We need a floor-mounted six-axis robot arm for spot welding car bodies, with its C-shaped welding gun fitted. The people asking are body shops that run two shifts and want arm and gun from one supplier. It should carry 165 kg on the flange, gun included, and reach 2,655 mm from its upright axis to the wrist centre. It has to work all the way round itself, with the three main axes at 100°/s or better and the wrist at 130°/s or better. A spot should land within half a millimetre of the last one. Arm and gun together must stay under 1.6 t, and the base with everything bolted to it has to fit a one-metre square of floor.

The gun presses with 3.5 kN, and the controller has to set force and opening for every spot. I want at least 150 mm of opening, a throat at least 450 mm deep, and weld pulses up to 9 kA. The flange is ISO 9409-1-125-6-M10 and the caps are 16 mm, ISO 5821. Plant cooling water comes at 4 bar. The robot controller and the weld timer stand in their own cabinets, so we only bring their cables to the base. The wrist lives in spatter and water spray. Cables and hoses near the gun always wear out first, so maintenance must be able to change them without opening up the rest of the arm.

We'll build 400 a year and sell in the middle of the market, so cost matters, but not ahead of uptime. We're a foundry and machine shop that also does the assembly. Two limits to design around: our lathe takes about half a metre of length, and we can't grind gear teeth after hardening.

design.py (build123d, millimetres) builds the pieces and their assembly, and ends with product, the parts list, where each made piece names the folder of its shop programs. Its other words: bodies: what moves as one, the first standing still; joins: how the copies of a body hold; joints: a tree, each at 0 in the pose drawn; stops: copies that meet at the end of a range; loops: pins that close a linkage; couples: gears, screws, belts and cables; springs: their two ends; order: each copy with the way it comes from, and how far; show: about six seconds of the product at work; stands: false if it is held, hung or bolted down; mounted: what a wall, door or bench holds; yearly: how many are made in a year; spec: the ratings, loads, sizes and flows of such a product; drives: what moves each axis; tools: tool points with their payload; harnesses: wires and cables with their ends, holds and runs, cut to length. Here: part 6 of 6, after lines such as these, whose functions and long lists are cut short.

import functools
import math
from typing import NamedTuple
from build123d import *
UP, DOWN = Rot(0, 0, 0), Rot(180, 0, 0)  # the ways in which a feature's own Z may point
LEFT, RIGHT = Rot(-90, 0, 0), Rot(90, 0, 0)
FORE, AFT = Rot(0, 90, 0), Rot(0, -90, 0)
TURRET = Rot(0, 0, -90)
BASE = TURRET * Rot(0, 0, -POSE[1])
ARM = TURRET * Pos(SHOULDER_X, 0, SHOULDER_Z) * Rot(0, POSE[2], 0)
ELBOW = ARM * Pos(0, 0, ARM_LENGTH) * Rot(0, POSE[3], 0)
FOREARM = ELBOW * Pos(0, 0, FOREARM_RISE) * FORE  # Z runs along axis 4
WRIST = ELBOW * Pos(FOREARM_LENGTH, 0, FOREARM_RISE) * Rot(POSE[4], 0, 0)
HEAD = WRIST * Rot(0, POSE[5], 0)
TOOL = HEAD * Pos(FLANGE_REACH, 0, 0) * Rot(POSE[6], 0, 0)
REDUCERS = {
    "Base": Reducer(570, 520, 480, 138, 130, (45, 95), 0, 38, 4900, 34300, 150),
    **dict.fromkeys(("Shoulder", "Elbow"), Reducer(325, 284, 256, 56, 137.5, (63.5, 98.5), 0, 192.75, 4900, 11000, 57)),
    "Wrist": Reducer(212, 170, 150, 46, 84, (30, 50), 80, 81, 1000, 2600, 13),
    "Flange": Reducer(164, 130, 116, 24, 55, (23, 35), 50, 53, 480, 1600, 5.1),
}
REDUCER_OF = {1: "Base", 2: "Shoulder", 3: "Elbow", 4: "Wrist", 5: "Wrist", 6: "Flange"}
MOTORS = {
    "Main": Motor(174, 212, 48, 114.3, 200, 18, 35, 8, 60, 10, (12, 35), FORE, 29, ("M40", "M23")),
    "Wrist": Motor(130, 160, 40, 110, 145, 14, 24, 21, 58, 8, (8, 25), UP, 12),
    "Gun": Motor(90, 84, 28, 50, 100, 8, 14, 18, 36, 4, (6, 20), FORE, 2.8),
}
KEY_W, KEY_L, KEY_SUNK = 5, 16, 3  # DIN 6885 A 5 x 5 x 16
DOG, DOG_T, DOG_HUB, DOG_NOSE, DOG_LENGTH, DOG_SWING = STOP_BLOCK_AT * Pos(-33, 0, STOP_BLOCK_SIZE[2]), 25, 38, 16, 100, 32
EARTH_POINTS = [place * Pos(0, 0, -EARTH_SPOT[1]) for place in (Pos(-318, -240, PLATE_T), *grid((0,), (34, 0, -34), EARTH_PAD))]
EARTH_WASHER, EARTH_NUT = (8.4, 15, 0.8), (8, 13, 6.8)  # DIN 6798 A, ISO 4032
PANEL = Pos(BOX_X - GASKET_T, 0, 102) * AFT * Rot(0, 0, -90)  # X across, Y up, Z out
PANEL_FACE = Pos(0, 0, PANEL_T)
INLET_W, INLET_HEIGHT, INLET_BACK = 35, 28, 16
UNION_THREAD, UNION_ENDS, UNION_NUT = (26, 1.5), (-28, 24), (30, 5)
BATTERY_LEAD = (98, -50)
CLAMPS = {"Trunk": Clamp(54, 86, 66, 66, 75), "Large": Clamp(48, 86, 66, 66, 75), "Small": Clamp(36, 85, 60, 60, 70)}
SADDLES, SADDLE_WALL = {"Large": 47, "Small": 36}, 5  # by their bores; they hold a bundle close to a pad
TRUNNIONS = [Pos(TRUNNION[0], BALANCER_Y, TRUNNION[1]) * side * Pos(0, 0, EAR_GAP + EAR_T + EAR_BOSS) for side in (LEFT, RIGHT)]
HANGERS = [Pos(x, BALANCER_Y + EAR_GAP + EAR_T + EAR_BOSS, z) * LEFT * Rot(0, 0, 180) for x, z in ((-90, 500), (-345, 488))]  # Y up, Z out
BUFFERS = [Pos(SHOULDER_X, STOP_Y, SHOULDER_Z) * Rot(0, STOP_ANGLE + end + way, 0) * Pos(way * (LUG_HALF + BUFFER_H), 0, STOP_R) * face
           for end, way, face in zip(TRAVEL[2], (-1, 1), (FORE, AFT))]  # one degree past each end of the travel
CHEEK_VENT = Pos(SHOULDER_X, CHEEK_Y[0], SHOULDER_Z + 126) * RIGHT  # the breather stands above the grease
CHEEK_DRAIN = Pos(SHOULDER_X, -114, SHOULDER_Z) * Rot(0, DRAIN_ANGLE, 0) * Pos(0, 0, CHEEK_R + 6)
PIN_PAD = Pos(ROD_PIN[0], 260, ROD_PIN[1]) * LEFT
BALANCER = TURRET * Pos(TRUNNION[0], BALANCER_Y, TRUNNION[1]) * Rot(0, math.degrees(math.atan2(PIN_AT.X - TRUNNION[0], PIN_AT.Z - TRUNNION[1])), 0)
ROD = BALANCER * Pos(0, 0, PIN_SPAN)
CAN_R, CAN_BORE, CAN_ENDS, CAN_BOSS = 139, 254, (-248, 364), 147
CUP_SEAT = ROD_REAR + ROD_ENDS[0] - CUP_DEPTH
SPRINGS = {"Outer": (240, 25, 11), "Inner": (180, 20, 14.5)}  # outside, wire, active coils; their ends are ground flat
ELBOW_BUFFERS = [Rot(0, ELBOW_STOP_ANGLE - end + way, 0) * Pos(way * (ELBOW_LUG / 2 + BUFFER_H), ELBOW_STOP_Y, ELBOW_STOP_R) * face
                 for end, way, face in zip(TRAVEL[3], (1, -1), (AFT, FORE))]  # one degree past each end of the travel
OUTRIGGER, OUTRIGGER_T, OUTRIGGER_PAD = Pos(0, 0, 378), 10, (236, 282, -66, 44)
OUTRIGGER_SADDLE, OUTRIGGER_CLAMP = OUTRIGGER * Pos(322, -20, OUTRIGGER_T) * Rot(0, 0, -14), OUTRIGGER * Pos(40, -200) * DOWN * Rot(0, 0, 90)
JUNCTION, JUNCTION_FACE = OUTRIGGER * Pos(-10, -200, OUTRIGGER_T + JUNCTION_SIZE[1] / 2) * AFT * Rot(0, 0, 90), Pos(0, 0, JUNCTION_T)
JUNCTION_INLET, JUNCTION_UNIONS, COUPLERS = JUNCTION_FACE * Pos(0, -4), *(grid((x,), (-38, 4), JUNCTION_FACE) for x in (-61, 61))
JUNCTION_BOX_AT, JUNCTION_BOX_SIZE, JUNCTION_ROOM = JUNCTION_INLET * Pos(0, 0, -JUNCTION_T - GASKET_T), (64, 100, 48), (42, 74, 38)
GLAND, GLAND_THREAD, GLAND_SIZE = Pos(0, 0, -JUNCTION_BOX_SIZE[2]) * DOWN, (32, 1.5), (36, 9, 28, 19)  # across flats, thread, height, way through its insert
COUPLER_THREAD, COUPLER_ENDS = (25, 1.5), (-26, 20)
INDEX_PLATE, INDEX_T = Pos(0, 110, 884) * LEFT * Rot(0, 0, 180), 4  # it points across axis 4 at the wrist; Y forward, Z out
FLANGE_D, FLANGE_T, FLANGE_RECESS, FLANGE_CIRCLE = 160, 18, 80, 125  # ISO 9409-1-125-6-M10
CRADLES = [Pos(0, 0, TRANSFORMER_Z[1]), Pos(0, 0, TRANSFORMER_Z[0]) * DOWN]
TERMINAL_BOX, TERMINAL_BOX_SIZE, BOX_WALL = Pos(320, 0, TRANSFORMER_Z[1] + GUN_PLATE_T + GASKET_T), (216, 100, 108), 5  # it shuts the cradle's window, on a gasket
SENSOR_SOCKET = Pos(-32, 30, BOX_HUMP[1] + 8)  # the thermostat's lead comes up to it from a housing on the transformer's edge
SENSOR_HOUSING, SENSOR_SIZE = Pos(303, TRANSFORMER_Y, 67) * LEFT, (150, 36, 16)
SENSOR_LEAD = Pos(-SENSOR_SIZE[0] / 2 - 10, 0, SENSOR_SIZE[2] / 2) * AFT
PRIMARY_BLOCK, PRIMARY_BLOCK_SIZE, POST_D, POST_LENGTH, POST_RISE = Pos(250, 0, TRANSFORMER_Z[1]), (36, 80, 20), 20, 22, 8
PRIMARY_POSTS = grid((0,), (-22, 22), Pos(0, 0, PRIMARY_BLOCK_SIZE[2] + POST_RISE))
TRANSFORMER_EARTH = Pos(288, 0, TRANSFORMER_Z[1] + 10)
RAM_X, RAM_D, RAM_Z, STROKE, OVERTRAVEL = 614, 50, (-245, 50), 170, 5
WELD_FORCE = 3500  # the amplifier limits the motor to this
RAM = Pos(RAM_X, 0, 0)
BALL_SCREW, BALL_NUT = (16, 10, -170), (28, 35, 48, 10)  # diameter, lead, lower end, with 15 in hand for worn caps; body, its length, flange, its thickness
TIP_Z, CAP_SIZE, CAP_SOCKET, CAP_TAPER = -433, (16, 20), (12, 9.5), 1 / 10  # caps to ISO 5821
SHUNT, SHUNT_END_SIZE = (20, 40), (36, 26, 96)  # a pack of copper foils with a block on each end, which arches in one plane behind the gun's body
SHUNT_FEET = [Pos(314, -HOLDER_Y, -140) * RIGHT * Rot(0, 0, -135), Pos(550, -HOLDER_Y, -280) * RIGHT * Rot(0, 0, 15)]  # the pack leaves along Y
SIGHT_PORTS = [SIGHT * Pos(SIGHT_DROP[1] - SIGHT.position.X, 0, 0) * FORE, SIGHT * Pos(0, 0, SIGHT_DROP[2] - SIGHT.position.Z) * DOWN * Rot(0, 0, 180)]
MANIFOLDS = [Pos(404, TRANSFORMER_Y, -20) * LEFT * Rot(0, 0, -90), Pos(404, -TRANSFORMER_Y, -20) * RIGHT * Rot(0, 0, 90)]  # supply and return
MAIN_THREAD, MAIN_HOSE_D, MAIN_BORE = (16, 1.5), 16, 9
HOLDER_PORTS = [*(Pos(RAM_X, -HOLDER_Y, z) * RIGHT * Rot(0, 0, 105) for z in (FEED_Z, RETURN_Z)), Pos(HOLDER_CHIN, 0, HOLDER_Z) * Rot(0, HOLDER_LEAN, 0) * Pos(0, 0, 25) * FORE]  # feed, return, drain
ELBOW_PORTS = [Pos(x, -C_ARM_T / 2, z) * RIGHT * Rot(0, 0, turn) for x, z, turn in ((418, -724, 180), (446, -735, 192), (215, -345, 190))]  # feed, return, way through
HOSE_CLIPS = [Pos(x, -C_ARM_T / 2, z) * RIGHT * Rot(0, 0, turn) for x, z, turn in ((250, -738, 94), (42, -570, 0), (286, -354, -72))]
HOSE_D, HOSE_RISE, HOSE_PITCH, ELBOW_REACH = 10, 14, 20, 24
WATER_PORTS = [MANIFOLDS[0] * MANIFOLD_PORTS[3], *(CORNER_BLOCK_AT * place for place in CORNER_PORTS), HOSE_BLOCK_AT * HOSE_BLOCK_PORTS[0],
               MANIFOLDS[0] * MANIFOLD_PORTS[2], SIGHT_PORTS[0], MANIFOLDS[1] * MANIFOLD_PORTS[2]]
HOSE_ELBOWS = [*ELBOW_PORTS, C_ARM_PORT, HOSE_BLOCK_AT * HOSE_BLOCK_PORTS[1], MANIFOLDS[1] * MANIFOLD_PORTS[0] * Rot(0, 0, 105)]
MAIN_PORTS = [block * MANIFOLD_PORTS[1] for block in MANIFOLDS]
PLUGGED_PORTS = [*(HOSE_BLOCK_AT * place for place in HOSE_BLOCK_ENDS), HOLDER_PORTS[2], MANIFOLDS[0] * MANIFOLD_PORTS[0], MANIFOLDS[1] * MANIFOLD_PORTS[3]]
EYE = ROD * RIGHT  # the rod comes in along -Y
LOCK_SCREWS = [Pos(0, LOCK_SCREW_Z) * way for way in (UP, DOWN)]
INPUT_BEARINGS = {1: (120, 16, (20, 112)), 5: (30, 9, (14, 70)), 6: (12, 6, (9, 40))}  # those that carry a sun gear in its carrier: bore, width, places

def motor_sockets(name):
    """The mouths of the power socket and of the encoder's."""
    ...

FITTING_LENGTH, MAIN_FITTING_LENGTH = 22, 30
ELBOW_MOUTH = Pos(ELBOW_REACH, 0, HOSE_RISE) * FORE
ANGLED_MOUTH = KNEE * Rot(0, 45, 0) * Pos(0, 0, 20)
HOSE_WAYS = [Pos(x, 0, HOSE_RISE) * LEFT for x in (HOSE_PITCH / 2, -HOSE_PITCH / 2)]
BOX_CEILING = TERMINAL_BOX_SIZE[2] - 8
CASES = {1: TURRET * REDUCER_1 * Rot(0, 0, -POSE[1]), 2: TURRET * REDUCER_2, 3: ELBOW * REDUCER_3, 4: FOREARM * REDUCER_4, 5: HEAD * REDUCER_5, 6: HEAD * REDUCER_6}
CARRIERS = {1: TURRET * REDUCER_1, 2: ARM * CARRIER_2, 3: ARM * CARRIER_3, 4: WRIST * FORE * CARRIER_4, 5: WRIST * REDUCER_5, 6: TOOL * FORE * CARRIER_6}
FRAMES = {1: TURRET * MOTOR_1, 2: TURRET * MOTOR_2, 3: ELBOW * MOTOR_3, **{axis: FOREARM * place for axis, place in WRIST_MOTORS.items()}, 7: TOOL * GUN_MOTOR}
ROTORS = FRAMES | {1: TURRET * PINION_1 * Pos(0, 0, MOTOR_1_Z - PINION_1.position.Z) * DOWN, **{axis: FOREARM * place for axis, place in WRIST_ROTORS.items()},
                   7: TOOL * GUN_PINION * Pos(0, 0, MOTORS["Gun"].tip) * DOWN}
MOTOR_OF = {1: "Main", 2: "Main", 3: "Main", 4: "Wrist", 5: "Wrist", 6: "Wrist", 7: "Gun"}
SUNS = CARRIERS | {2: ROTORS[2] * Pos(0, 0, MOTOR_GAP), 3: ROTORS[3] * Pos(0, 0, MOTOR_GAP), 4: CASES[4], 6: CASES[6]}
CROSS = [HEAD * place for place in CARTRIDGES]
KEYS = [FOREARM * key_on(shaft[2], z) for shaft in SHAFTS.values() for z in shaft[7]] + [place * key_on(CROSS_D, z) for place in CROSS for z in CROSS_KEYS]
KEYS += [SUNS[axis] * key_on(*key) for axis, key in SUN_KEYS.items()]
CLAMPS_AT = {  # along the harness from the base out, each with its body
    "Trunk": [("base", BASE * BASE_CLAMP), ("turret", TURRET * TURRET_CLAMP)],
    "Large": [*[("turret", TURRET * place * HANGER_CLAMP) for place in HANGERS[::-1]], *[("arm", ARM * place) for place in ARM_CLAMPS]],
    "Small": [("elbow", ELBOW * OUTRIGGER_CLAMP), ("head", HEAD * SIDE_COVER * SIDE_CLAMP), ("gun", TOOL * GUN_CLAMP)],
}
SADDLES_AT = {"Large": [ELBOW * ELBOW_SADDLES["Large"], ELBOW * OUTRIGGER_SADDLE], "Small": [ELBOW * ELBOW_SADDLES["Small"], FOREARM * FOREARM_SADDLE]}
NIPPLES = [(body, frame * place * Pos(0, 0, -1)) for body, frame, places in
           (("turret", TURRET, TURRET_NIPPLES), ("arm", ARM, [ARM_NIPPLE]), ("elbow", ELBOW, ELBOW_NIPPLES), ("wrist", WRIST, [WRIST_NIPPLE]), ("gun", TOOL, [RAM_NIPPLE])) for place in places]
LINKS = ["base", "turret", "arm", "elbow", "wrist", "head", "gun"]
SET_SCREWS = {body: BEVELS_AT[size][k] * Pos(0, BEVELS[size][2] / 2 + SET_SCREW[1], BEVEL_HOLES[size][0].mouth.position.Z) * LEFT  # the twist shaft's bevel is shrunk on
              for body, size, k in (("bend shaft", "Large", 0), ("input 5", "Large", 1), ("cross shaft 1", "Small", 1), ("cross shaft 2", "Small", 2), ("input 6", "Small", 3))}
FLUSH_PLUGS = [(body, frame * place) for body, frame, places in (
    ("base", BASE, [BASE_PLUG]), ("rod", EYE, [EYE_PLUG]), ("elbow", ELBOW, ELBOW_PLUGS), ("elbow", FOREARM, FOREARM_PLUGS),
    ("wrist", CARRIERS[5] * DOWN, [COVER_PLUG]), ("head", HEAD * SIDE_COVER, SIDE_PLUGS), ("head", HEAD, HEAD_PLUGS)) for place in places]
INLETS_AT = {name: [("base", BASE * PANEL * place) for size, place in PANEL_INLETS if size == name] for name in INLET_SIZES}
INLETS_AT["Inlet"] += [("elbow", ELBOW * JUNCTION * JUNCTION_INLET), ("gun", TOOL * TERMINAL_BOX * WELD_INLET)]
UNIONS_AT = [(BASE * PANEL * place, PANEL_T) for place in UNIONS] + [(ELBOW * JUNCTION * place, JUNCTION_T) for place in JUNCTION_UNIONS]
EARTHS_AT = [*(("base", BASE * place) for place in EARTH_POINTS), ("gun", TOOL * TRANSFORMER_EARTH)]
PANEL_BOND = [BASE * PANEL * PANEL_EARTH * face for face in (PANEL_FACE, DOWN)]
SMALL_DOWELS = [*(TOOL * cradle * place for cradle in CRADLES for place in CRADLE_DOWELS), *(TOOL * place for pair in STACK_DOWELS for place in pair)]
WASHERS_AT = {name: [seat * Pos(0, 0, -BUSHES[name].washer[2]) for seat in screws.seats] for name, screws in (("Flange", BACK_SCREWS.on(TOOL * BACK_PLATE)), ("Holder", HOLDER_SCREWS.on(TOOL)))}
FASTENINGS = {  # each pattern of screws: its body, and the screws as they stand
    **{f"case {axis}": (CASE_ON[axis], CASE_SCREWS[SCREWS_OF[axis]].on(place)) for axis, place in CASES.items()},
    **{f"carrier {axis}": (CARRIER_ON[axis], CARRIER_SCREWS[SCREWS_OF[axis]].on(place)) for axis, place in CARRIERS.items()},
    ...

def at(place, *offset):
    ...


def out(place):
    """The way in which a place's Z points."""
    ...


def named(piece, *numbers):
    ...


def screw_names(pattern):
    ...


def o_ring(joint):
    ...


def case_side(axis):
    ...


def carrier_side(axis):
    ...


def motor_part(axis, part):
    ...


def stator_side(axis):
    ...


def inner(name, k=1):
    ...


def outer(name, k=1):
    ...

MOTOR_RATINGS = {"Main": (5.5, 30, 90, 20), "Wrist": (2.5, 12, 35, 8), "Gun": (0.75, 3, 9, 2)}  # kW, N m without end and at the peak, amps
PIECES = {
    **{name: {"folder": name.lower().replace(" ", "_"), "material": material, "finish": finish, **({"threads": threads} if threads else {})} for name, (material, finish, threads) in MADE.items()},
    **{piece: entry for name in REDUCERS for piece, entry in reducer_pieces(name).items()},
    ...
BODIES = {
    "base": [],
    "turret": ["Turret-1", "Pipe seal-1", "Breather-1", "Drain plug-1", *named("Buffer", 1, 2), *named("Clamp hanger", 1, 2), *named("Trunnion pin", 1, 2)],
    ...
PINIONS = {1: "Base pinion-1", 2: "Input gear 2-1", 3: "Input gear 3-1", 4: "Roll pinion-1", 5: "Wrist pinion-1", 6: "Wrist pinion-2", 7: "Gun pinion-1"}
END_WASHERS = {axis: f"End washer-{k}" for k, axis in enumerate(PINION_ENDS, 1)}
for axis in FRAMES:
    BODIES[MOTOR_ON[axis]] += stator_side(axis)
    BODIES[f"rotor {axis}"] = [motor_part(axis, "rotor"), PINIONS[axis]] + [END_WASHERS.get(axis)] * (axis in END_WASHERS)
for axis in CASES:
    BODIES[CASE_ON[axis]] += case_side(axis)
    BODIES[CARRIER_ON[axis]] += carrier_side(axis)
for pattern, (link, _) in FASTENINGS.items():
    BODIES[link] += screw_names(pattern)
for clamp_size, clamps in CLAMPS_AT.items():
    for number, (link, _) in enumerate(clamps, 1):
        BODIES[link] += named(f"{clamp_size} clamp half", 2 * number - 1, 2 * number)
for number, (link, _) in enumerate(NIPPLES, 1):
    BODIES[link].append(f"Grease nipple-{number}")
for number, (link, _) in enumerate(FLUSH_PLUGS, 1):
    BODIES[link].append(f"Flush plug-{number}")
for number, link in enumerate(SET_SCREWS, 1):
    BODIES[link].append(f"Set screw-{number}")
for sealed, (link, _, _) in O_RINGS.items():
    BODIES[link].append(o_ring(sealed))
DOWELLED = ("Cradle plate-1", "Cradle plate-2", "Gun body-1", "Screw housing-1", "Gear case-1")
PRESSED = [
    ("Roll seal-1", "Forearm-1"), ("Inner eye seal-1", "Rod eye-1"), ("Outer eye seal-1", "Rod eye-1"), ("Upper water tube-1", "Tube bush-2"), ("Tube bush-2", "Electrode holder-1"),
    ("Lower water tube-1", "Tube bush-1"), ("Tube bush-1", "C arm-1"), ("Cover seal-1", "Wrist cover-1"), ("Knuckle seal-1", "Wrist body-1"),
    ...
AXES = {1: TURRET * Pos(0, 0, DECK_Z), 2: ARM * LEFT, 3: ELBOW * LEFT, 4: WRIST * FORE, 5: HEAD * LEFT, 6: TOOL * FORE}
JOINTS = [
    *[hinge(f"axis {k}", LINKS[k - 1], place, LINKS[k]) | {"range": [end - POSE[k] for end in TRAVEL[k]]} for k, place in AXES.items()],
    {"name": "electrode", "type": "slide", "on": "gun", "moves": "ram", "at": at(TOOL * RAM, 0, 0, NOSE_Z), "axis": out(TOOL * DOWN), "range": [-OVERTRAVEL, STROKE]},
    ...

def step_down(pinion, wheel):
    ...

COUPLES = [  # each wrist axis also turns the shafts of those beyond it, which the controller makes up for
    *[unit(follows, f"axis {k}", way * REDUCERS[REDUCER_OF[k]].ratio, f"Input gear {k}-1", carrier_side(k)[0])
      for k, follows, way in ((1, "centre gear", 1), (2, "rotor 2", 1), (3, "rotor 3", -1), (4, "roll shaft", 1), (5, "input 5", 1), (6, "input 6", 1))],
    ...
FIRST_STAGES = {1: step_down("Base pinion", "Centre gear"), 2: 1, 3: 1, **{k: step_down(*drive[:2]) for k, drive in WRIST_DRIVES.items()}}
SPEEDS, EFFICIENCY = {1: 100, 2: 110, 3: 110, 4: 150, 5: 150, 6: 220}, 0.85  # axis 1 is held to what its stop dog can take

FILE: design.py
def drive(axis):
    """What the motor gives through its gearing, as far as the reducer bears it."""
    r, (_, rated, peak, _) = REDUCERS[REDUCER_OF[axis]], MOTOR_RATINGS[MOTOR_OF[axis]]
    gain = FIRST_STAGES[axis] * r.ratio * EFFICIENCY
    return {"joint": f"axis {axis}", "by": [motor_part(axis, "stator"), motor_part(axis, "rotor")], "rated": int(min(rated * gain, r.rated)), "peak": int(min(peak * gain, 2.5 * r.rated)),
            "speed": SPEEDS[axis], "brake": True, **({"with": f"axis {axis - 1}"} if axis > 4 else {})}


TIP_FORCE = step_down("Gun pinion", "Gun gear") * EFFICIENCY * 2000 * math.pi / BALL_SCREW[1]  # newtons for each N m of the motor
DRIVES = [*map(drive, AXES), {"joint": "electrode", "by": [motor_part(7, "stator"), motor_part(7, "rotor")],
                              "rated": int(TIP_FORCE * MOTOR_RATINGS["Gun"][1]), "peak": WELD_FORCE, "speed": 250, "brake": True}]


# ---------------------------------------------------------------- order of assembly
def put(names, place=None, travel=0):
    """A step: these copies come in against the Z of that place."""
    return {"put": [names] if isinstance(names, str) else names, **({"from": out(place), "travel": travel} if place else {})}


def fasten(*patterns):
    return [put(screw_names(name), FASTENINGS[name][1].seats[0], FASTENINGS[name][1].length + 2) for name in patterns]


def fasten_in_waist(pattern):
    """Screws between two flanges: each is brought in from the side, then driven straight."""
    screws = FASTENINGS[pattern][1]
    return [{"put": [name], "path": [at(Pos(Plane(seat).z_dir * (screws.length + 2))), at(Pos(Plane(seat).x_dir * 200))]} for name, seat in zip(screw_names(pattern), screws.seats)]


def group(name, first, place, travel):
    return [{"group": name, "steps": first}, put(f"@{name}", place, travel)]


def rings(name, k=1):
    return [inner(name, k), outer(name, k)]


def fit_reducer(axis, place, travel, *more):
    unit_as_sold = case_side(axis) + carrier_side(axis) + [f"Input gear {axis}-1"] * (axis in INPUT_BEARINGS)
    stretched_on = {"put": [o_ring(f"case {axis}")], "in_place": "opened"}
    return group(f"reducer {axis}", [put(unit_as_sold), stretched_on, put(o_ring(f"carrier {axis}"), CARRIERS[axis], 40), *more], place, travel)


def fit_set_screw(body):
    return put(f"Set screw-{list(SET_SCREWS).index(body) + 1}", SET_SCREWS[body], 8)


def fit_flush_plugs(*bodies):
    return [put(f"Flush plug-{k}", place, 10) for k, (body, place) in enumerate(FLUSH_PLUGS, 1) if body in bodies]


def fit_motor(axis):
    shaft = ROTORS[axis]
    bench = [put(stator_side(axis) + [motor_part(axis, "rotor")]), put(PINIONS[axis], shaft, 80)]
    if axis in END_WASHERS:
        bench.append(put(END_WASHERS[axis], shaft, 20))
    if axis in CASES:
        bench += [*fasten(f"pinion {axis}"), put(o_ring(f"motor {axis}"), shaft, 120)]
    return [*group(f"motor {axis}", bench, shaft * DOWN, 130), *fasten(f"motor {axis}")]


def fit_key(k):
    return put(f"Key-{k}", KEYS[k - 1], 10)


def fit_sunken_key(k, shaft):
    """A key whose slot reaches into a bore: it comes along the shaft, and then drops in."""
    return {"put": [f"Key-{k}"], "path": [at(Pos(Plane(place).z_dir * travel)) for place, travel in ((KEYS[k - 1], KEY_SUNK + 1), (shaft, 30))]}


def fit_cartridge(k):
    place = CROSS[k - 1]
    return [*group(f"cartridge {k}", [put(f"Cross sleeve-{k}"), put(rings("6002", 2 * k + 1), place, 20), put(f"Cross shaft-{k}", place * DOWN, 100), put(rings("6002", 2 * k), place * DOWN, 40),
                                      put(f"Shim-{2 * k - 1}", place * DOWN, 30), put(f"Shim-{2 * k}", place, 30), fit_key(5 + 2 * k), fit_key(6 + 2 * k),
                                      put(f"Small bevel gear-{k + 1}", place * DOWN, 30), fit_set_screw(f"cross shaft {k}"), put(f"Cross gear-{k}", place, 30)], place, 110),
            *fasten(f"cartridge {k}")]


def fit_plug(k):
    return put(f"Screw plug-{k}", TOOL * PLUGGED_PORTS[k - 1], 10)


def fit_manifold(k):
    place = TOOL * MANIFOLDS[k - 1]
    return [*group(f"manifold {k}", [put(f"Manifold-{k}"), put(o_ring(f"manifold {k}"), place * DOWN, 10), put(f"Main fitting-{k}", TOOL * MAIN_PORTS[k - 1], 15), fit_plug(3 + k)], place, 30), *fasten(f"manifold {k}")]


def fit_dowels(part):
    k = 2 * DOWELLED.index(part)
    return [put(f"Small dowel-{j + 1}", SMALL_DOWELS[j], 12) for j in (k, k + 1)]


def fit_bushes(name):
    numbers, place = range(1, len(WASHERS_AT[name]) + 1), WASHERS_AT[name][0]
    return [put(named(f"{name} bush", *numbers), place, 35), put(named(f"{name} washer", *numbers), place, 20)]


def fit_shank(name, place, travel):
    return group(f"{name} shank", [put(f"{name} shank-1"), {"put": [o_ring(f"{name.lower()} shank")], "in_place": "opened"}], place, travel)


def fit_inlet(name, k):
    return [put(f"{name}-{k}", INLETS_AT[name][k - 1][1], 30), *fasten(f"{name} {k}")]


def fit_earth(k):
    return [put(f"Earth washer-{k}", EARTHS_AT[k - 1][1], 10), *fasten(f"earth {k}")]


def fit_unions(*numbers):
    place = UNIONS_AT[numbers[0] - 1][0]
    return [put(named("Bulkhead union", *numbers), place, 40), put(named("Union nut", *numbers), place * DOWN, 30)]


def fit_clamps(half):
    """The lower halves (1) or, over the harness, the upper halves (2) and their screws."""
    return [step for size, places in CLAMPS_AT.items() for k, (_, place) in enumerate(places, 1)
            for step in [put(f"{size} clamp half-{2 * k - 2 + half}", place, 30), *fasten(f"{size} clamp {k}")][:half]]


PANEL_OUT, JUNCTION_OUT, GUN_FORE = BASE * PANEL, ELBOW * JUNCTION, TOOL * FORE
ORDER = [
    put("Base-1"), *fit_earth(1), put("Cable pipe-1", UP, 100), put("Pipe bush-1", DOWN, 50), put("Pipe bush-2", UP, 50),
    *fit_reducer(1, UP, 260), *fasten("case 1"), put("Centre gear-1", UP, 100), *fasten("centre gear"),
    put("Stop block-1", UP, 20), *fasten("stop block"), put("Stop dog-1", UP, 20), put(named("Stop pin", 1, 2, 3), UP, 80),
    put("Turret-1", UP, 150), *fasten("carrier 1"), put(["Pipe seal-1", "Grease nipple-1"], UP, 40), *fit_motor(1), put("Drain plug-1", TURRET * CHEEK_DRAIN, 20),
    *[put(f"Buffer-{k}", TURRET * place, 30) for k, place in enumerate(BUFFERS, 1)],
    *group("lower arm", [put("Lower arm-1"), *fit_reducer(2, ARM * RIGHT, 100), *fasten("carrier 2")], ARM * LEFT, 135), *fasten("case 2"), *fit_motor(2),
    put("Breather-1", TURRET * CHEEK_VENT, 20),
    *group("balancer", [
        put("Balancer can-1"), put("Trunnion bush-1", BALANCER * LEFT, 30), put("Trunnion bush-2", BALANCER * RIGHT, 30), put(named("Dowel", 1, 2), BALANCER, 20),
        *group("rod", [put("Balancer rod-1"), put("Spring cup-1", ROD * DOWN, 80), put("Rod nut-1", ROD * DOWN, 220)], ROD, 500),
        put("Inner spring-1", ROD, 660), put("Outer spring-1", ROD, 660), put("Front plate-1", ROD, 200), *fasten("front plate"),
        *group("guide", [put("Guide bush-1"), put("Guide liner-1", ROD * DOWN, 40), put("Guide liner-2", ROD, 50), put("Balancer scraper-1", ROD, 20)], ROD, 260), *fasten("guide bush"),
        put("Rod eye-1", ROD, 60), *[put(f"Lock screw-{k}", EYE * place, 15) for k, place in enumerate(LOCK_SCREWS, 1)],
        put(rings("22208"), EYE, 50), put("Circlip 80-1", EYE, 30), put("Inner eye seal-1", EYE, 20), put("Outer eye seal-1", EYE * DOWN, 20),
        put("Eye spacer-1", EYE, 30), *fit_flush_plugs("rod"), put("Can lid-1", ROD * DOWN, 20), *fasten("can lid")], ROD * DOWN, 900),
    *[step for k, place in enumerate(TRUNNIONS, 1) for step in (put(f"Trunnion pin-{k}", TURRET * place, 80), *fasten(f"trunnion {k}"))],
    put("Eye pin-1", ARM * PIN_PAD, 150), *fasten("eye pin"),  # the balancer is closed in a press, and pinned with the arm upright and the jack screws in
    *group("elbow", [put("Elbow housing-1"), *[put(f"Buffer-{k}", ELBOW * place, 30) for k, place in enumerate(ELBOW_BUFFERS, 3)],
                     *fit_reducer(3, ELBOW * LEFT, 130), *fasten("case 3")], ELBOW * RIGHT, 100), *fasten("carrier 3"), *fit_motor(3),
    *group("forearm", [
        put("Forearm-1"),
        *group("roll shaft", [put("Roll shaft-1"), put("Roll support-1", FOREARM * DOWN, 50), put(rings("6009"), FOREARM * DOWN, 50), fit_key(1)], FOREARM * DOWN, 680),
        put("Circlip 75-1", FOREARM * DOWN, 30), put("Roll support-2", FOREARM, 90), put(rings("6009", 2), FOREARM, 90), fit_key(2), put("Input gear 4-1", FOREARM, 70), put("Roll seal-1", FOREARM, 70),
        put("Roll gear-1", FOREARM * DOWN, 40), put("Bend wave spring-1", FOREARM * DOWN, 30), *fit_reducer(4, FOREARM, 80), *fasten("case 4"),
        *group("bend shaft", [put("Bend shaft-1"), put("Bend support-1", FOREARM * DOWN, 50), put(rings("6006"), FOREARM * DOWN, 50), fit_key(3),
                              put("Bend gear-1", FOREARM * DOWN, 40), put("Twist wave spring-1", FOREARM * DOWN, 30)], FOREARM * DOWN, 1050),
        *group("twist shaft", [put("Twist shaft-1"), put("Steady bush-1", FOREARM, 580), put("Shim-6", FOREARM * DOWN, 50), put(rings("6002"), FOREARM * DOWN, 50),
                               put("Shim-7", FOREARM * DOWN, 40), fit_key(5), put("Twist gear-1", FOREARM * DOWN, 40)], FOREARM * DOWN, 1100)], FOREARM, 160),
    *fasten_in_waist("forearm"), *fit_motor(4), *fit_motor(5), *fit_motor(6),
    put("Wrist adapter-1", FOREARM, 320), *fasten("carrier 4"), put("Bearing tube-1", FOREARM, 300), put("Bend support-2", FOREARM, 80), put(rings("6006", 2), FOREARM, 80),
    put("Bend spacer-1", FOREARM, 70), fit_key(4), put("Needle cage-1", FOREARM, 110), put("Cage spacer-1", FOREARM, 90), put("Needle cage-2", FOREARM, 50),
    put("Thrust bearing-1", FOREARM, 40), put("Twist shim-1", FOREARM, 40), fit_key(6),
    put("Large bevel gear-1", FOREARM, 60), fit_set_screw("bend shaft"), put("Small bevel gear-1", FOREARM, 40),
    put("Wrist body-1", FOREARM, 260), *fasten_in_waist("wrist"), put("Index plate-1", FOREARM * INDEX_PLATE, 20), *fasten("index plate"),
    put(rings("6910"), WRIST * RIGHT, 30), put("Knuckle seal-1", WRIST * RIGHT, 20), put("Wrist head-1", HEAD * FORE, 200),
    *fit_reducer(5, WRIST * LEFT, 90, put("Bend shim-1", SUNS[5], 40), fit_sunken_key(11, SUNS[5]), put("Large bevel gear-2", SUNS[5], 40), fit_set_screw("input 5")), *fasten("case 5"),
    *group("wrist cover", [put("Wrist cover-1"), put("Cover seal-1", WRIST * RIGHT, 20)], WRIST * LEFT, 20), *fasten("carrier 5"),
    *fit_cartridge(1), *fit_cartridge(2), put("Side cover-1", HEAD * RIGHT, 20), *fasten("side cover"),
    *fit_reducer(6, GUN_FORE, 70, put("Shim-5", SUNS[6] * DOWN, 40), fit_key(12), put("Small bevel gear-4", SUNS[6] * DOWN, 40), fit_set_screw("input 6")), *fasten("case 6"),
    *group("tool flange", [put("Tool flange-1"), put("Dowel-3", GUN_FORE, 20)], GUN_FORE, 20), *fasten("carrier 6"),
    *[put(f"Grease nipple-{k}", place, 15) for k, (_, place) in enumerate(NIPPLES[1:-1], 2)], *fit_flush_plugs(*LINKS),
    put("Gun adapter-1", GUN_FORE, 30), *fasten("gun adapter"),
    *group("disc", [put("Insulating disc-1"), put(named("Dowel", 4, 5), TOOL * AFT, 15), put(named("Dowel", 6, 7), GUN_FORE, 15)], GUN_FORE, 20),
    put("Back plate-1", GUN_FORE, 20), *fit_bushes("Flange"), *fasten("back plate"),
    *group("gun", [
        put(["Transformer-1", "Fixed pole-1", "Shunt pole-1", "Sensor housing-1", "Primary block-1", *named("Primary post", 1, 2)]),
        *[step for k, place in enumerate(CRADLES, 1) for step in (put(f"Cradle plate-{k}", TOOL * place, 90), *fasten(f"transformer {k}"), *fit_dowels(f"Cradle plate-{k}"))],
        put(named("Terminal washer", 1, 2), TOOL, 20), *fasten("post 1", "post 2"), *fit_earth(5),
        put("Box gasket-1", TOOL, 20), put("Terminal box-1", TOOL, 20), *fasten("terminal box"), *fit_inlet("Inlet", 4), put("Lifting bracket-1", TOOL * LEFT, 20), *fasten("bracket"),
        put("Gun body-1", GUN_FORE, 80), *fasten("cradle front 1", "cradle front 2"), put(f"Grease nipple-{len(NIPPLES)}", GUN_FORE, 15),
        put(["Ram bush-1", "Rod bush-1"], TOOL * DOWN, 50), put(["Ram bush-2", "Rod bush-2"], TOOL, 50), put(["Ram scraper-1", "Rod scraper-1"], TOOL * DOWN, 20),
        *fit_dowels("Gun body-1"), put("Screw housing-1", TOOL, 30), *fasten("screw housing"), *fit_dowels("Screw housing-1"),
        *group("ram", [put("Yoke-1"), put("Guide rod-1", TOOL, 40), put("Ram-1", TOOL, 20), put("Cross pin-1", TOOL * LEFT, 45),
                       put("Holder insulator-1", TOOL * DOWN, 20), put("Electrode holder-1", TOOL * DOWN, 20), *fit_bushes("Holder"), *fasten("holder"),
                       *group("water tube", [put("Upper water tube-1"), put("Tube bush-2", TOOL, 20)], TOOL * DOWN, 50),
                       *fit_shank("Upper", TOOL * DOWN, 110), put("Electrode cap-1", TOOL * DOWN, 20)], TOOL * DOWN, 280),
        put(["Ball screw-1", "Ball nut-1"], TOOL, 270), *fasten("ball nut"),
        *group("gear case", [put("Gear case-1"), put(rings("3201"), TOOL * DOWN, 30), put("Circlip 32-1", TOOL * DOWN, 10), *fit_dowels("Gear case-1")], TOOL, 50),
        put("Screw spacer-1", TOOL, 40), put("Small key-1", GUN_FORE, 10), put("Gun gear-1", TOOL, 30), put("Circlip 12-1", TOOL, 15),
        put("Motor plate-1", TOOL, 20), *fasten("motor plate"), put("Corner block-1", TOOL, 20), *fasten("corner block"), *fit_motor(7), put("Insulator-2", TOOL * LEFT, 100),
        *group("C-arm", [put("C arm-1"), put(o_ring("lower holder"), GUN_FORE, 80),
                         *group("lower holder", [put("Lower holder-1"), {"put": ["Lower water tube-1"], "in_place": "threaded"}, put("Tube bush-1", TOOL * AFT, 20)], GUN_FORE, 110),
                         *fasten("lower holder"), *fit_shank("Lower", TOOL, 80), put("Electrode cap-2", TOOL, 20),
                         put(named("Hose elbow", 1, 2, 3) + named("Hose clip", 1, 2, 3), TOOL * RIGHT, 15), put("Hose elbow-4", TOOL * LEFT, 15), *fasten("hose clip 1", "hose clip 2", "hose clip 3"),
                         put("Copper strap-1", TOOL, 20), *fasten("strap on arm")], TOOL * LEFT, 120),
        put(named("Bolt sleeve", 1, 2, 3, 4), TOOL * LEFT, 60), put("Insulator-1", TOOL * LEFT, 20), put("Clamp plate-1", TOOL * LEFT, 20), put(named("Shunt end", 1, 2), TOOL * RIGHT, 20),
        *fasten("C-arm", "strap on pole", "shunt on gun", "shunt on ram"),
        *group("hose block", [put("Hose block-1"), fit_plug(1), fit_plug(2), put("Hose elbow-5", TOOL * RIGHT, 15)], GUN_FORE, 40), *fasten("hose block"),
        *group("sight block", [put("Sight block-1"), put("Sight glass-1", TOOL * LEFT, 15), put("Brass elbow-1", TOOL * DOWN, 15)], TOOL * LEFT, 40), *fasten("sight block"),
        *fit_manifold(1), *fit_manifold(2), put("Hose elbow-6", TOOL, 15), fit_plug(3), put(named("Angled fitting", 1, 2), TOOL * RIGHT, 15),
        *[put(f"Hose fitting-{k}", TOOL * place, 15) for k, place in enumerate(WATER_PORTS, 1)]], GUN_FORE, 50), *fasten("cradle rear 1", "cradle rear 2"),
    *[step for k, place in enumerate(HANGERS, 1) for step in (put(f"Clamp hanger-{k}", TURRET * place, 20), *fasten(f"hanger {k}"))],
    *group("outrigger", [put("Junction plate-1"), *fit_inlet("Inlet", 3), *fit_unions(3, 4), put(named("Coupler", 1, 2), JUNCTION_OUT, 40),
                         put("Junction gasket-1", JUNCTION_OUT * DOWN, 40), put("Junction box-1", JUNCTION_OUT * DOWN, 40), *fasten("junction box"), put("Gland-1", JUNCTION_OUT * DOWN, 20),
                         put("Outrigger-1", ELBOW * LEFT, 20), *fasten("junction")], ELBOW * OUTRIGGER, 20), *fasten("outrigger"), *fit_clamps(1),
    *fit_clamps(2),  # the base's clamp is closed through the window, before the panel shuts it
    *[step for size, places in SADDLES_AT.items() for k, place in enumerate(places, 1) for step in (put(f"{size} saddle-{k}", place, 60), *fasten(f"{size} saddle {k}"))],
    *group("panel", [
        put("Connector panel-1"), *fit_inlet("Inlet", 1), *fit_inlet("Inlet", 2), *fit_inlet("Power inlet", 1), *fit_unions(1, 2),
        put("Earth washer-6", PANEL_OUT, 10), *fasten("panel earth"), put("Earth washer-7", PANEL_OUT * DOWN, 20), put("Earth nut-1", PANEL_OUT * DOWN, 20),
        put(["Battery box-1", "Battery lid-1", *named("Cell", 1, 2, 3, 4)], PANEL_OUT, 20), *fasten("battery box"), put(named("Standoff", 1, 2, 3, 4), PANEL_OUT * DOWN, 10),
        put("Battery board-1", PANEL_OUT * DOWN, 20), *fasten("board"), put("Panel gasket-1", PANEL_OUT * DOWN, 40)], PANEL_OUT, 60), *fasten("panel"),
    *fit_earth(2), *fit_earth(3), *fit_earth(4), put("Base pan-1", DOWN, 20), *fasten("pan"),  # the robot is built on a stand that is open below
]

# ---------------------------------------------------------------- wiring
# The cabinet and the weld timer stand apart; their cables plug into the three inlets of the base.
#   Motor power, 3 x 400 V from the cabinet's seven-axis amplifier: the power inlet, then 20 A (axes 1 to 3), 8 A (4 to 6) or 2 A (gun) to each motor.
#     Motors 1 to 3 have M40 plugs and screened single cores of 6 mm2, which bear 287 degrees of twist a metre; the others have M23 plugs and one cable each.
#     These screens are clamped in the plugs' shells and on the inlet's screening frame.
#     That inlet has a module of 4 x 40 A, 830 V for each of axes 1 to 3, a double one of 20 x 16 A, 500 V for the other motors, and one of 17 x 10 A, 160 V for the brakes.
#   Brakes, 90 V DC and 0.5 A each, from the amplifier's brake outputs: a cable of 2 x 1 mm2 (axes 1 to 3), or two more cores in the motor's cable. Their springs close them without current.
#   Encoders, 5 V and 0.6 A in all, with a serial pair each to the main board: inlet 2, then the battery board and its fuse, then one screened cable of twisted pairs each.
#     Each screen has a pin of its own; the board joins them, bonds them to the panel through two brass standoffs, and hands them on in the trunk's screen.
#   Encoder memory, 6 V from four D cells on the panel: through the battery board's second fuse and its diode into the same cables.
#   Weld supply, 500 V at 1 kHz and 45 A over a cycle, from the weld timer: inlet 1, then torsion-rated single cores by inlet 3 at the elbow to inlet 4 on the terminal box.
#     Each of these has two modules of 100 A, 830 V for 35 mm2, one for the thermostat's pair, and the earth on its frame.
#     Inside the terminal box, leads go on from inlet 4 to the transformer's primary posts, its earth boss and its thermostat.
#   Weld current, 10 kA in pulses and 2250 A over a cycle: through the 800 mm2 shunt to the upper cap, and back through the C-arm and the 600 mm2 strap. Both are insulated from the gun.
#   Earth: a core of its own to each motor and to the transformer; leads from both live inlets and from the panel to the base, which has a screw for the cell's bonding conductor.
#   Stop buttons, gate switch and enabling switch are wired in the cabinet, on two channels, to two contactors in series that cut motors, brakes and weld.
MOTOR_CABLES = {"Main": ("1x6", 7), "Wrist": ("6x1.5", 9), "Gun": ("6x0.75", 8)}
BRAKE_CABLE, MAIN_EARTH, BOND = ("2x1", 6.1), "6 mm2 flex green-yellow", "16 mm2 flex green-yellow"
POWER_CORES = {"U": "brown", "V": "black", "W": "grey", "PE": "green-yellow", "BK+": "white", "BK-": "blue"}
ENCODER_COLOURS = ("white", "red", "black", "orange", "grey", "green", "yellow")
TRUNK_NETS = ["SCREEN", *(f"D{axis}{pole}" for axis in FRAMES for pole in "PN"), "GND", "+5VIN"]
WELD_WIRES = [("WELD1", "35 mm2 flex 600 V black", 45), ("WELD2", "35 mm2 flex 600 V black", 45), ("PE", BOND, 0),
              ("TH1", "0.5 mm2 flex white", 0.1), ("TH2", "0.5 mm2 flex brown", 0.1)]
MAIN_HOSE_ASIDE = 1


def end(on, by, place, **more):
    return {"on": on, "by": by, "at": at(place), "out": out(place), **more}


def inlet_end(on, name, k, pins, amps):
    """The wire side of an inlet's insert."""
    return end(on, f"heavy-duty {pins}", INLETS_AT[name][k - 1][1] * Pos(0, 0, -INLET_BACK) * DOWN, drawn=f"{name}-{k}", amps=amps, keyed="coding pins")


def weld_plug(k, **more):
    return end(f"Inlet-{k}", "heavy-duty 5", INLETS_AT["Inlet"][k - 1][1] * Pos(0, 0, INLET_HEIGHT), row=out(INLETS_AT["Inlet"][k - 1][1] * LEFT), amps=100, fitted_in_place=True, **more)


def union_end(k, outer_side=False):
    return end(f"Bulkhead union-{k}", "fitting", UNIONS_AT[k - 1][0] * Pos(MAIN_HOSE_ASIDE, 0, UNION_ENDS[outer_side]) * (UP if outer_side else DOWN))


def coupler_ends(names, outer_side=False):
    return {name: end(f"Coupler-{k}", "M23 7", JUNCTION_OUT * place * Pos(0, 0, COUPLER_ENDS[outer_side]) * (UP if outer_side else DOWN), keyed="coded insert")
            for k, (name, place) in enumerate(zip(names, COUPLERS), 1)}


def motor_ends(axis, **more):
    name = MOTOR_OF[axis]
    return {f"{letter}{axis}": end(motor_part(axis, part), f"{plug} {pins}", FRAMES[axis] * mouth, keyed="coded insert, and axis number on its sleeve", **more)
            for letter, part, plug, pins, mouth in zip("me", ("frame", "encoder"), MOTORS[name].plugs, (len(POWER_CORES), len(ENCODER_COLOURS)), motor_sockets(name))}


def lug(on, place, way):
    """A ring terminal under the M8 screw at that place; its wire leaves along the Z of way."""
    return {"on": on, "by": "ring M8", "at": at(place), "out": out(way), "row": out(place)}


def base_earth(k):
    return lug("Base-1", BASE * EARTH_POINTS[k - 1], BASE * AFT)


def main_fitting(k):
    return end(f"Main fitting-{k}", "fitting", TOOL * MAIN_PORTS[k - 1] * Pos(MAIN_HOSE_ASIDE, 0, MAIN_FITTING_LENGTH))


def fitting(k):
    return end(f"Hose fitting-{k}", "fitting", TOOL * WATER_PORTS[k - 1] * Pos(0, 0, FITTING_LENGTH))


def elbow_end(k):
    return end(f"Hose elbow-{k}", "fitting", TOOL * HOSE_ELBOWS[k - 1] * ELBOW_MOUTH)


def holder_end(k):
    return end(f"Angled fitting-{k}", "fitting", TOOL * HOLDER_PORTS[k - 1] * ANGLED_MOUTH)


def saddle_hold(size, k):
    place = SADDLES_AT[size][k - 1] * Pos(0, 0, SADDLES[size] / 2) * LEFT
    return {"by": f"{size} saddle-{k}", "at": at(place), "along": out(place)}


def clamp_hold(size, k):
    place = CLAMPS_AT[size][k - 1][1] * Pos(0, 0, CLAMPS[size].height / 2) * LEFT
    return {"by": f"{size} clamp half-{2 * k - 1}", "at": at(place), "along": out(place)}


def breakout(frame, point, way):
    return {"at": at(frame, *point), "along": out(frame * Plane((0, 0, 0), z_dir=way).location)}


def via(frame, *points):
    return [at(frame, *point) for point in points]


def sleeved(*run):
    return {"via": list(run), "cover": "sleeve"}


def tied(*run):
    return {"via": list(run), "cover": "ties"}


def encoder_nets(axis):
    return ["SCREEN", "+5V", "GND", "VBAT", "GND", f"D{axis}P", f"D{axis}N"]


def power_cores(axis):
    amps = MOTOR_RATINGS[MOTOR_OF[axis]][3]
    return {net: [net if net == "PE" else f"{net}{axis}", str(len(POWER_CORES) * (axis - 1) + pin), str(pin), colour, amps if pin < 4 else 0.5 * (pin > 4)]
            for pin, (net, colour) in enumerate(POWER_CORES.items(), 1)}

def motor_cables(axis):
    (size, d), cores = MOTOR_CABLES[MOTOR_OF[axis]], power_cores(axis)
    power = [(f"{size} screened", d, cores)]
    if MOTOR_OF[axis] == "Main":
        power = [*((f"{size} screened", d, [phase]) for phase in "UVW"), (*BRAKE_CABLE, ["BK+", "BK-"])]
    signal = [[net, str(pin), str(pin), colour, 0.08 * (net != "SCREEN")] for pin, (net, colour) in enumerate(zip(encoder_nets(axis), ENCODER_COLOURS), 1)]
    return [*({"kind": f"{kind} robot cable", "d": thick, "from": "power", "to": f"m{axis}", "cores": [cores[net] for net in nets]} for kind, thick, nets in power),
            {"kind": "3x2x0.25 screened robot cable, twisted pairs with drain wire", "d": 6, "from": f"b{axis}", "to": f"e{axis}", "cores": signal}]


def motor_earth(axis):
    net, start, finish, *_ = power_cores(axis)["PE"]
    return [net, f"power.{start}", f"m{axis}.{finish}", MAIN_EARTH, 0]


def hose(start, finish, colour="blue", d=HOSE_D):
    return {"kind": f"{colour} PU hose", "d": d, "from": start, "to": finish}


def jumper(name, start, finish, length, points, colour="blue"):
    """A cooling hose of the gun, from one fitting to the next."""
    return {"name": name, "ends": {"in": start, "out": finish}, "runs": [["in", length, *via(TOOL, *points), "out"]], "cables": [hose("in", "out", colour)]}


def along_c_arm(name, k, finish, *spans):
    """A cooling hose from the lower holder up the C-arm, through one side of the clips; each span is its length and its points."""
    holds = {f"clip {j}": {"by": f"Hose clip-{j}", "at": at(TOOL * place * HOSE_WAYS[k - 1]), "along": out(TOOL * place * LEFT)} for j, place in enumerate(HOSE_CLIPS[:len(spans) - 1], 1)}
    return {"name": name, "ends": {"nose": elbow_end(k), "top": finish}, "holds": holds, "cables": [hose("nose", "top", "green")],
            "runs": [["nose", *(item for (length, *points), to in zip(spans, [*holds, "top"]) for item in (length, *via(TOOL, *points), to))]]}


def shunt_end(k):
    return end(f"Shunt end-{k}", "lead", TOOL * SHUNT_FEET[k - 1] * Pos(0, SHUNT_END_SIZE[1] / 2, SHUNT_END_SIZE[2] - SHUNT[1] / 2 - 1.5) * LEFT)


def main_hoses(colour):
    """Their bore of 11 carries 14 l/min."""
    return [hose("water 1", "feed", colour, MAIN_HOSE_D), hose("water 2", "return", colour, MAIN_HOSE_D)]


WELD_SUPPLY = [[net, f"weld.{pin}", f"primary.{pin}", wire, amps] for pin, (net, wire, amps) in enumerate(WELD_WIRES, 1)]
HARNESSES = [
    {"name": "Arm", "after": "Small clamp half-5",
     "ends": {"weld": inlet_end("Connector panel-1", "Inlet", 1, 6, 100), "power": inlet_end("Connector panel-1", "Power inlet", 1, 43, 40), "water 1": union_end(1), "water 2": union_end(2),
              "power earth": base_earth(2), "weld earth": base_earth(3),
              **{f"b{axis}": {"board": "Battery board-1", "ref": f"J{axis}", "keyed": "axis number on its sleeve"} for axis in FRAMES},
              **{name: plug for axis in AXES for name, plug in motor_ends(axis).items()},
              **coupler_ends(("m7", "e7")), "primary": inlet_end("Junction plate-1", "Inlet", 3, 5, 100) | {"fitted_in_place": True},
              "feed": union_end(3), "return": union_end(4)},
     "holds": {**{f"{size[0]}{k}": clamp_hold(size, k) for size, count in (("Trunk", 2), ("Large", 4)) for k in range(1, count + 1)}, "L5": saddle_hold("Large", 1), "L6": saddle_hold("Large", 2),
               "panel": breakout(BASE, (-225, -43, 80), (1, -2, 0)), "turret": breakout(TURRET, (-335, -52, 470), (-1, 0, 0)), "motor 1": breakout(TURRET, (-365, -220, 480), (1, -2, 0)),
               "motor 2": breakout(TURRET, (100, -365, 450), (4, -1, 1)), "wrist motors": breakout(ELBOW, (306, -64, 414), (-1, -2, 0.2)),
               "motor 4": breakout(ELBOW, (155, -274, 290), (-1, 0, -6)), "junction": breakout(ELBOW, (222, -168, 440), (-6, -3, 1)),
               "gland": {"by": "Gland-1", **breakout(JUNCTION_OUT * JUNCTION_BOX_AT * GLAND, (0, 0, GLAND_SIZE[2] / 2), (0, 0, 1))}},
     "runs": [tied("weld", 255, "panel"), tied("power", 225, "panel"), ["water 1", 300, "panel"], ["water 2", 270, "panel"], *[[f"b{axis}", 225, "panel"] for axis in FRAMES], sleeved("panel", 70, "T1"),
              ["power", 285, "power earth"], ["weld", 280, "weld earth"],
              # round the base and up through axis 1 the cores lie greased in a loose braid, so that each twists by itself
              {"cover": "braid", "via": ["T1", 1470, *via(BASE, (-180, -205, 72), (-100, -275, 64), (10, -285, 60), (120, -230, 55), (160, -125, 48), (110, -35, 44), (30, -5, 62)),
                                         *via(TURRET, (0, 0, 140), (0, 0, 440), (-35, -15, 525), (-110, -40, 530), (-195, -52, 485)), "T2"]},
              sleeved("T2", 45, "turret"), sleeved("turret", 200, *via(TURRET, (-410, -120, 470)), "motor 1"),
              sleeved("motor 1", 360, *via(TURRET, (-310, -360, 520), (-240, -365, 545)), "m1"), ["motor 1", 320, *via(TURRET, (-295, -310, 560), (-222, -295, 595)), "e1"],
              sleeved("motor 1", 540, *via(TURRET, (-270, -310, 430), (-60, -335, 420)), "motor 2"), sleeved("motor 2", 155, "m2"), ["motor 2", 195, "e2"],
              sleeved("turret", 715, *via(TURRET, (-470, 20, 405), (-520, 200, 385), (-490, 370, 385)), "L1", 257, "L2",
                      890, *via(TURRET, (118, 405, 362), (255, 360, 332), (360, 260, 355), (410, 180, 460), (399, 150, 573)), "L3",
                      1150, *via(ARM, (10, 140, 150), (10, 200, 410), (0, 235, 800), (0, 260, 950)), "L4"),
              sleeved("L4", 548, *via(ELBOW, (-15, 294, 48), (-28, 281, 148), (10, 233, 229), (121, 173, 274)), "L5", 255, *via(ELBOW, (315, 130, 345), (335, 55, 402)), "L6", 47, "wrist motors"),
              ["wrist motors", 345, *via(ELBOW, (232, -100, 412), (180, -45, 395)), "m5"], ["wrist motors", 350, *via(ELBOW, (232, -108, 412), (168, -66, 398)), "e5"],
              *[["wrist motors", length, *via(ELBOW, (252, -110, 410)), name] for name, length in (("m6", 258), ("e6", 288))],
              *[["motor 4", length, name] for name, length in (("m4", 195), ("e4", 235), ("e3", 220))], sleeved("motor 4", 195, "m3"),
              sleeved("wrist motors", 335, *via(ELBOW, (264, -142, 424), (182, -256, 372)), "motor 4"), sleeved("wrist motors", 141, "junction"),
              sleeved("junction", 173, "gland"), ["gland", 59, "primary"], *[["junction", length, name] for name, length in (("feed", 242), ("return", 237), ("m7", 167), ("e7", 160))]],
     "cables": [*(cable for axis in FRAMES for cable in motor_cables(axis)), *main_hoses("black")],
     "wires": [*WELD_SUPPLY, *(motor_earth(axis) for axis in (1, 2, 3)), ["PE", "weld.6", "weld earth.1", BOND, 0], ["PE", "power.43", "power earth.1", MAIN_EARTH, 0]]},
    {"name": "Dress pack", "after": "Small clamp half-5",
     "ends": {"weld": weld_plug(3), "water 1": union_end(3, True), "water 2": union_end(4, True), **coupler_ends(("power", "b7"), True),
              **motor_ends(7, exit=out(TOOL * AFT), fitted_in_place=True), "primary": weld_plug(4, exit=out(TOOL * DOWN)), "feed": main_fitting(1), "return": main_fitting(2)},
     "holds": {"S1": clamp_hold("Small", 1), "S2": saddle_hold("Small", 1), "S3": saddle_hold("Small", 2), "S4": clamp_hold("Small", 2), "S5": clamp_hold("Small", 3),
               "junction": breakout(ELBOW * OUTRIGGER_CLAMP, (0, 90, CLAMPS["Small"].height / 2), (0, -1, 0)), "gun": breakout(TOOL, (256, -96, -3), (1, 0, 0)),
               "motor top": {"by": "tape", "on": motor_part(7, "encoder"), **breakout(TOOL, (662, -8, 267), (3, -1, 0))},
               "motor side": {"by": "tape", "on": motor_part(7, "frame"), **breakout(TOOL, (672, 50, 180), (-10, 0, -7))}},
     "runs": [sleeved("weld", 200, *via(ELBOW, (-142, -200, 382)), "junction"),
              *[[name, length, *via(ELBOW, turn), "junction"] for name, length, turn in (
                  ("water 1", 232, (-120, -234, 420)), ("water 2", 190, (-111, -234, 398)), ("power", 245, (-150, -172, 402)), ("b7", 200, (-137, -176, 382)))],
              sleeved("junction", 90, "S1", 234, "S2", 518, *via(ELBOW, (450, -140, 195), (630, -102, 178)), "S3"),
              # a clamp on the head parts two free bows: the first winds round the neck as axis 4 turns and follows axis 5, the second winds round the gun's adapter
              sleeved("S3", 1120, *via(ELBOW, (778, -178, 358), (793, -347, 440), (907, -464, 385), (1045, -390, 290), (1152, -236, 244)),
                      "S4", 1000, *via(TOOL, (-36, -200, -72), (50, -342, -100), (67, -428, 22), (52, -324, 137), (82, -162, 110)), "S5", 60, "gun"),
              sleeved("gun", 150, *via(TOOL, (292, -105, 35)), "primary"),
              ["gun", 430, *via(TOOL, (390, -110, 70), (470, -75, 185)), "m7"], ["gun", 455, *via(TOOL, (380, -115, 80), (460, -75, 215)), "e7"],
              ["gun", 522, *via(TOOL, (410, -108, 70), (510, -45, 190), (585, 0, 252)), "motor top", 190, *via(TOOL, (715, -8, 258), (726, 28, 226)), "motor side",
               315, *via(TOOL, (612, 64, 92), (540, 79, -2)), "feed"],
              ["gun", 95, "return"]],
     "cables": [*motor_cables(7), *main_hoses("blue")], "wires": WELD_SUPPLY},
    {"name": "Primary leads", "after": "Cradle plate-1",
     "ends": {"inlet": inlet_end("Terminal box-1", "Inlet", 4, 5, 100), "earth": lug("Transformer-1", TOOL * TRANSFORMER_EARTH, GUN_FORE),
              **{f"post {k}": lug(f"Primary post-{k}", TOOL * PRIMARY_BLOCK * place, GUN_FORE) for k, place in enumerate(PRIMARY_POSTS, 1)},
              "thermostat": end("Terminal box-1", "lead", TOOL * TERMINAL_BOX * Pos(SENSOR_SOCKET.position.X, SENSOR_SOCKET.position.Y, BOX_CEILING) * DOWN)},
     "holds": {"fork": breakout(TOOL, (362, 0, 108), (3, 0, 1))},
     "runs": [tied("inlet", 250, *via(TOOL, (305, 6, 162), (375, 10, 170), (404, 6, 140)), "fork"),
              *[["fork", length, name] for name, length in (("post 1", 109), ("post 2", 109), ("earth", 72), ("thermostat", 120))]],
     "wires": [[net, f"inlet.{pin}", to, wire, amps] for pin, ((net, wire, amps), to) in enumerate(zip(WELD_WIRES, ("post 1.1", "post 2.1", "earth.1", "thermostat.1", "thermostat.2")), 1)]},
    {"name": "Thermostat lead",
     "ends": {"housing": end("Sensor housing-1", "lead", TOOL * SENSOR_HOUSING * SENSOR_LEAD), "box": end("Terminal box-1", "M8 3", TOOL * TERMINAL_BOX * SENSOR_SOCKET, exit=out(TOOL * AFT))},
     "runs": [["housing", 250, *via(TOOL, (194, 74, 100), (190, 62, 175), (218, 42, 218)), "box"]],
     "cables": [{"kind": "2x0.5 black PUR cable", "d": 4.5, "from": "housing", "to": "box", "cores": [["TH1", "1", "1", "white", 0.1], ["TH2", "2", "3", "brown", 0.1]]}]},
    {"name": "Panel bond", "after": "@panel",
     "ends": {"panel": lug(*screw_names("panel earth"), PANEL_BOND[1] * Pos(0, 0, EARTH_WASHER[2]), PANEL_OUT * Rot(0, 0, 50) * LEFT) | {"after": "Earth washer-7"},
              "base": base_earth(4)},
     "runs": [["panel", 320, "base"]], "wires": [["PE", "panel.1", "base.1", BOND, 0]]},
    {"name": "Encoder trunk", "after": "Battery board-1",
     "ends": {"inlet": inlet_end("Connector panel-1", "Inlet", 2, len(TRUNK_NETS), 5), "board": {"board": "Battery board-1", "ref": "J8"}},
     "runs": [["inlet", 265, *via(PANEL_OUT, (-70, 58, -55), (30, 60, -60)), "board"]],
     "cables": [{"kind": "8x2x0.25 screened cable, twisted pairs with drain wire", "d": 8, "from": "inlet", "to": "board",
                 "cores": [[net, str(pin), str(pin), {"S": "white", "+": "red", "G": "black"}.get(net[0], ("green", "yellow")[pin % 2]), {"S": 0, "D": 0.02}.get(net[0], 0.6)]
                           for pin, net in enumerate(TRUNK_NETS, 1)]}]},
    {"name": "Battery lead", "after": "Battery board-1",
     "ends": {"box": end("Battery box-1", "lead", PANEL_OUT * PANEL_FACE * Pos(*BATTERY_LEAD, -10) * DOWN), "board": {"board": "Battery board-1", "ref": "J9"}},
     "runs": [["box", 70, "board"]],
     "wires": [["BAT", "box.1", "board.1", "AWG24 red", 0.01], ["GND", "box.2", "board.2", "AWG24 black", 0.01]]},
    {"name": "Shunt", "ends": {"pole": shunt_end(1), "holder": shunt_end(2)},
     "runs": [["pole", 430, *via(TOOL, (368, -90, -165), (421, -90, -142), (505, -90, -87), (561, -90, -160)), "holder"]],
     "cables": [{"kind": "brown laminated copper shunt, flex", "d": SHUNT[0], "from": "pole", "to": "holder", "amps": 2250}]},
    {"name": "Hose to the corner block", "ends": {"in": fitting(1), "out": fitting(2)}, "holds": {"tie": {"tie": "Lifting bracket-1", **breakout(TOOL, (350, 81, 176), (4, 0, 1))}},
     "runs": [["in", 270, *via(TOOL, (290, 85, 20), (276, 88, 100)), "tie", 190, *via(TOOL, (410, 72, 198), (462, 42, 184)), "out"]], "cables": [hose("in", "out")]},
    jumper("Hose to the front block", fitting(3), fitting(4), 330, [(580, -75, 160), (650, -105, 135), (685, -112, 70), (692, -105, 10)]),
    jumper("Hose to the holder", elbow_end(5), holder_end(1), 595, [(535, -90, 75), (486, -142, -40), (550, -126, -162)], "black"),
    jumper("Hose from the holder", holder_end(2), elbow_end(6), 700, [(525, -152, -204), (390, -208, -144), (292, -168, -28)], "black"),
    jumper("Hose to the sight block", fitting(5), fitting(6), 100, [], "black"),
    jumper("Hose to the C-arm", end("Brass elbow-1", "fitting", TOOL * SIGHT_PORTS[1] * ELBOW_MOUTH), elbow_end(4), 160, [(218, 52, -232), (195, 45, -285)], "green"),
    along_c_arm("Hose to the lower cap", 1, elbow_end(3), [145], [335, (95, -39, -712)], [305, (75, -39, -410)]),
    along_c_arm("Hose from the lower cap", 2, fitting(7), [173], [365, (80, -39, -728)], [400, (45, -52, -450), (110, -52, -400)], [295, (355, -42, -290), (392, -60, -165)]),
]

product = {
    "name": "Six-axis spot welding robot with servo C-gun",
    "yearly": 400,
    "pieces": PIECES,
    "bodies": BODIES,
    "joins": [[*pair, "press"] for pair in PRESSED] + [["Lower holder-1", "C arm-1", "clamp"], ["Steady bush-1", "Twist shaft-1", "glue"]],  # with retaining compound
    "joints": JOINTS,
    "stops": [{"joint": "electrode", "at": STROKE, "between": named("Electrode cap", 1, 2)}, {"joint": "electrode", "at": -OVERTRAVEL, "between": ["Ball nut-1", "Ball screw-1"]},
              *[{"joint": "stop dog", "at": way * DOG_SWING, "between": ["Stop dog-1", f"Stop pin-{k}"]} for k, way in ((2, 1), (3, -1))]],
    "loops": [{"between": ["rod", "arm"], "at": at(EYE), "axis": out(EYE)}],
    "couples": COUPLES,
    "springs": [{"copy": f"{name} spring-1", "from": ["rod", at(ROD, 0, 0, CUP_SEAT)], "to": ["can", at(BALANCER, 0, 0, CAN_ENDS[1])]} for name in SPRINGS],
    "drives": DRIVES,
    "tools": [{"on": "Tool flange-1", "at": at(TOOL), "payload_kg": 165}],  # the gun is part of this payload, and does not come on top of it
    "harnesses": HARNESSES,
    "order": ORDER,
    "show": [
        {"move": {"axis 1": 35, "axis 2": 62, "axis 3": -22, "axis 4": -8, "axis 5": -25, "axis 6": 8}, "seconds": 1.6},
        {"move": {"electrode": STROKE}, "seconds": 0.7}, {"move": {"electrode": 110}, "seconds": 0.3},
        {"move": {"axis 1": -15, "axis 2": 50, "axis 3": -5, "axis 4": 55, "axis 5": 20, "axis 6": 25}, "seconds": 1.2},
        {"move": {"electrode": STROKE}, "seconds": 0.3}, {"move": {"electrode": 0}, "seconds": 0.7},
        {"move": {f"axis {k}": 0 for k in AXES}, "seconds": 1.4}],
    "stands": False,
    "mounted": ["Base-1"],
    "spec": {"grams": 1_170_000 + 88_000,
             "mates": [["Tool flange-1", f"PCD {FLANGE_CIRCLE}"]],
             "loads": [{"on": "Electrode cap-2", "newtons": WELD_FORCE, "way": out(TOOL * DOWN), "at": at(TOOL * RAM, 0, 0, TIP_Z - STROKE)}],
             "flows": [{"of": "water", "bar": 4, "in": at(TOOL * feed), "out": at(TOOL * back)} for feed, back, _ in (HOLDER_PORTS, ELBOW_PORTS)]},
}
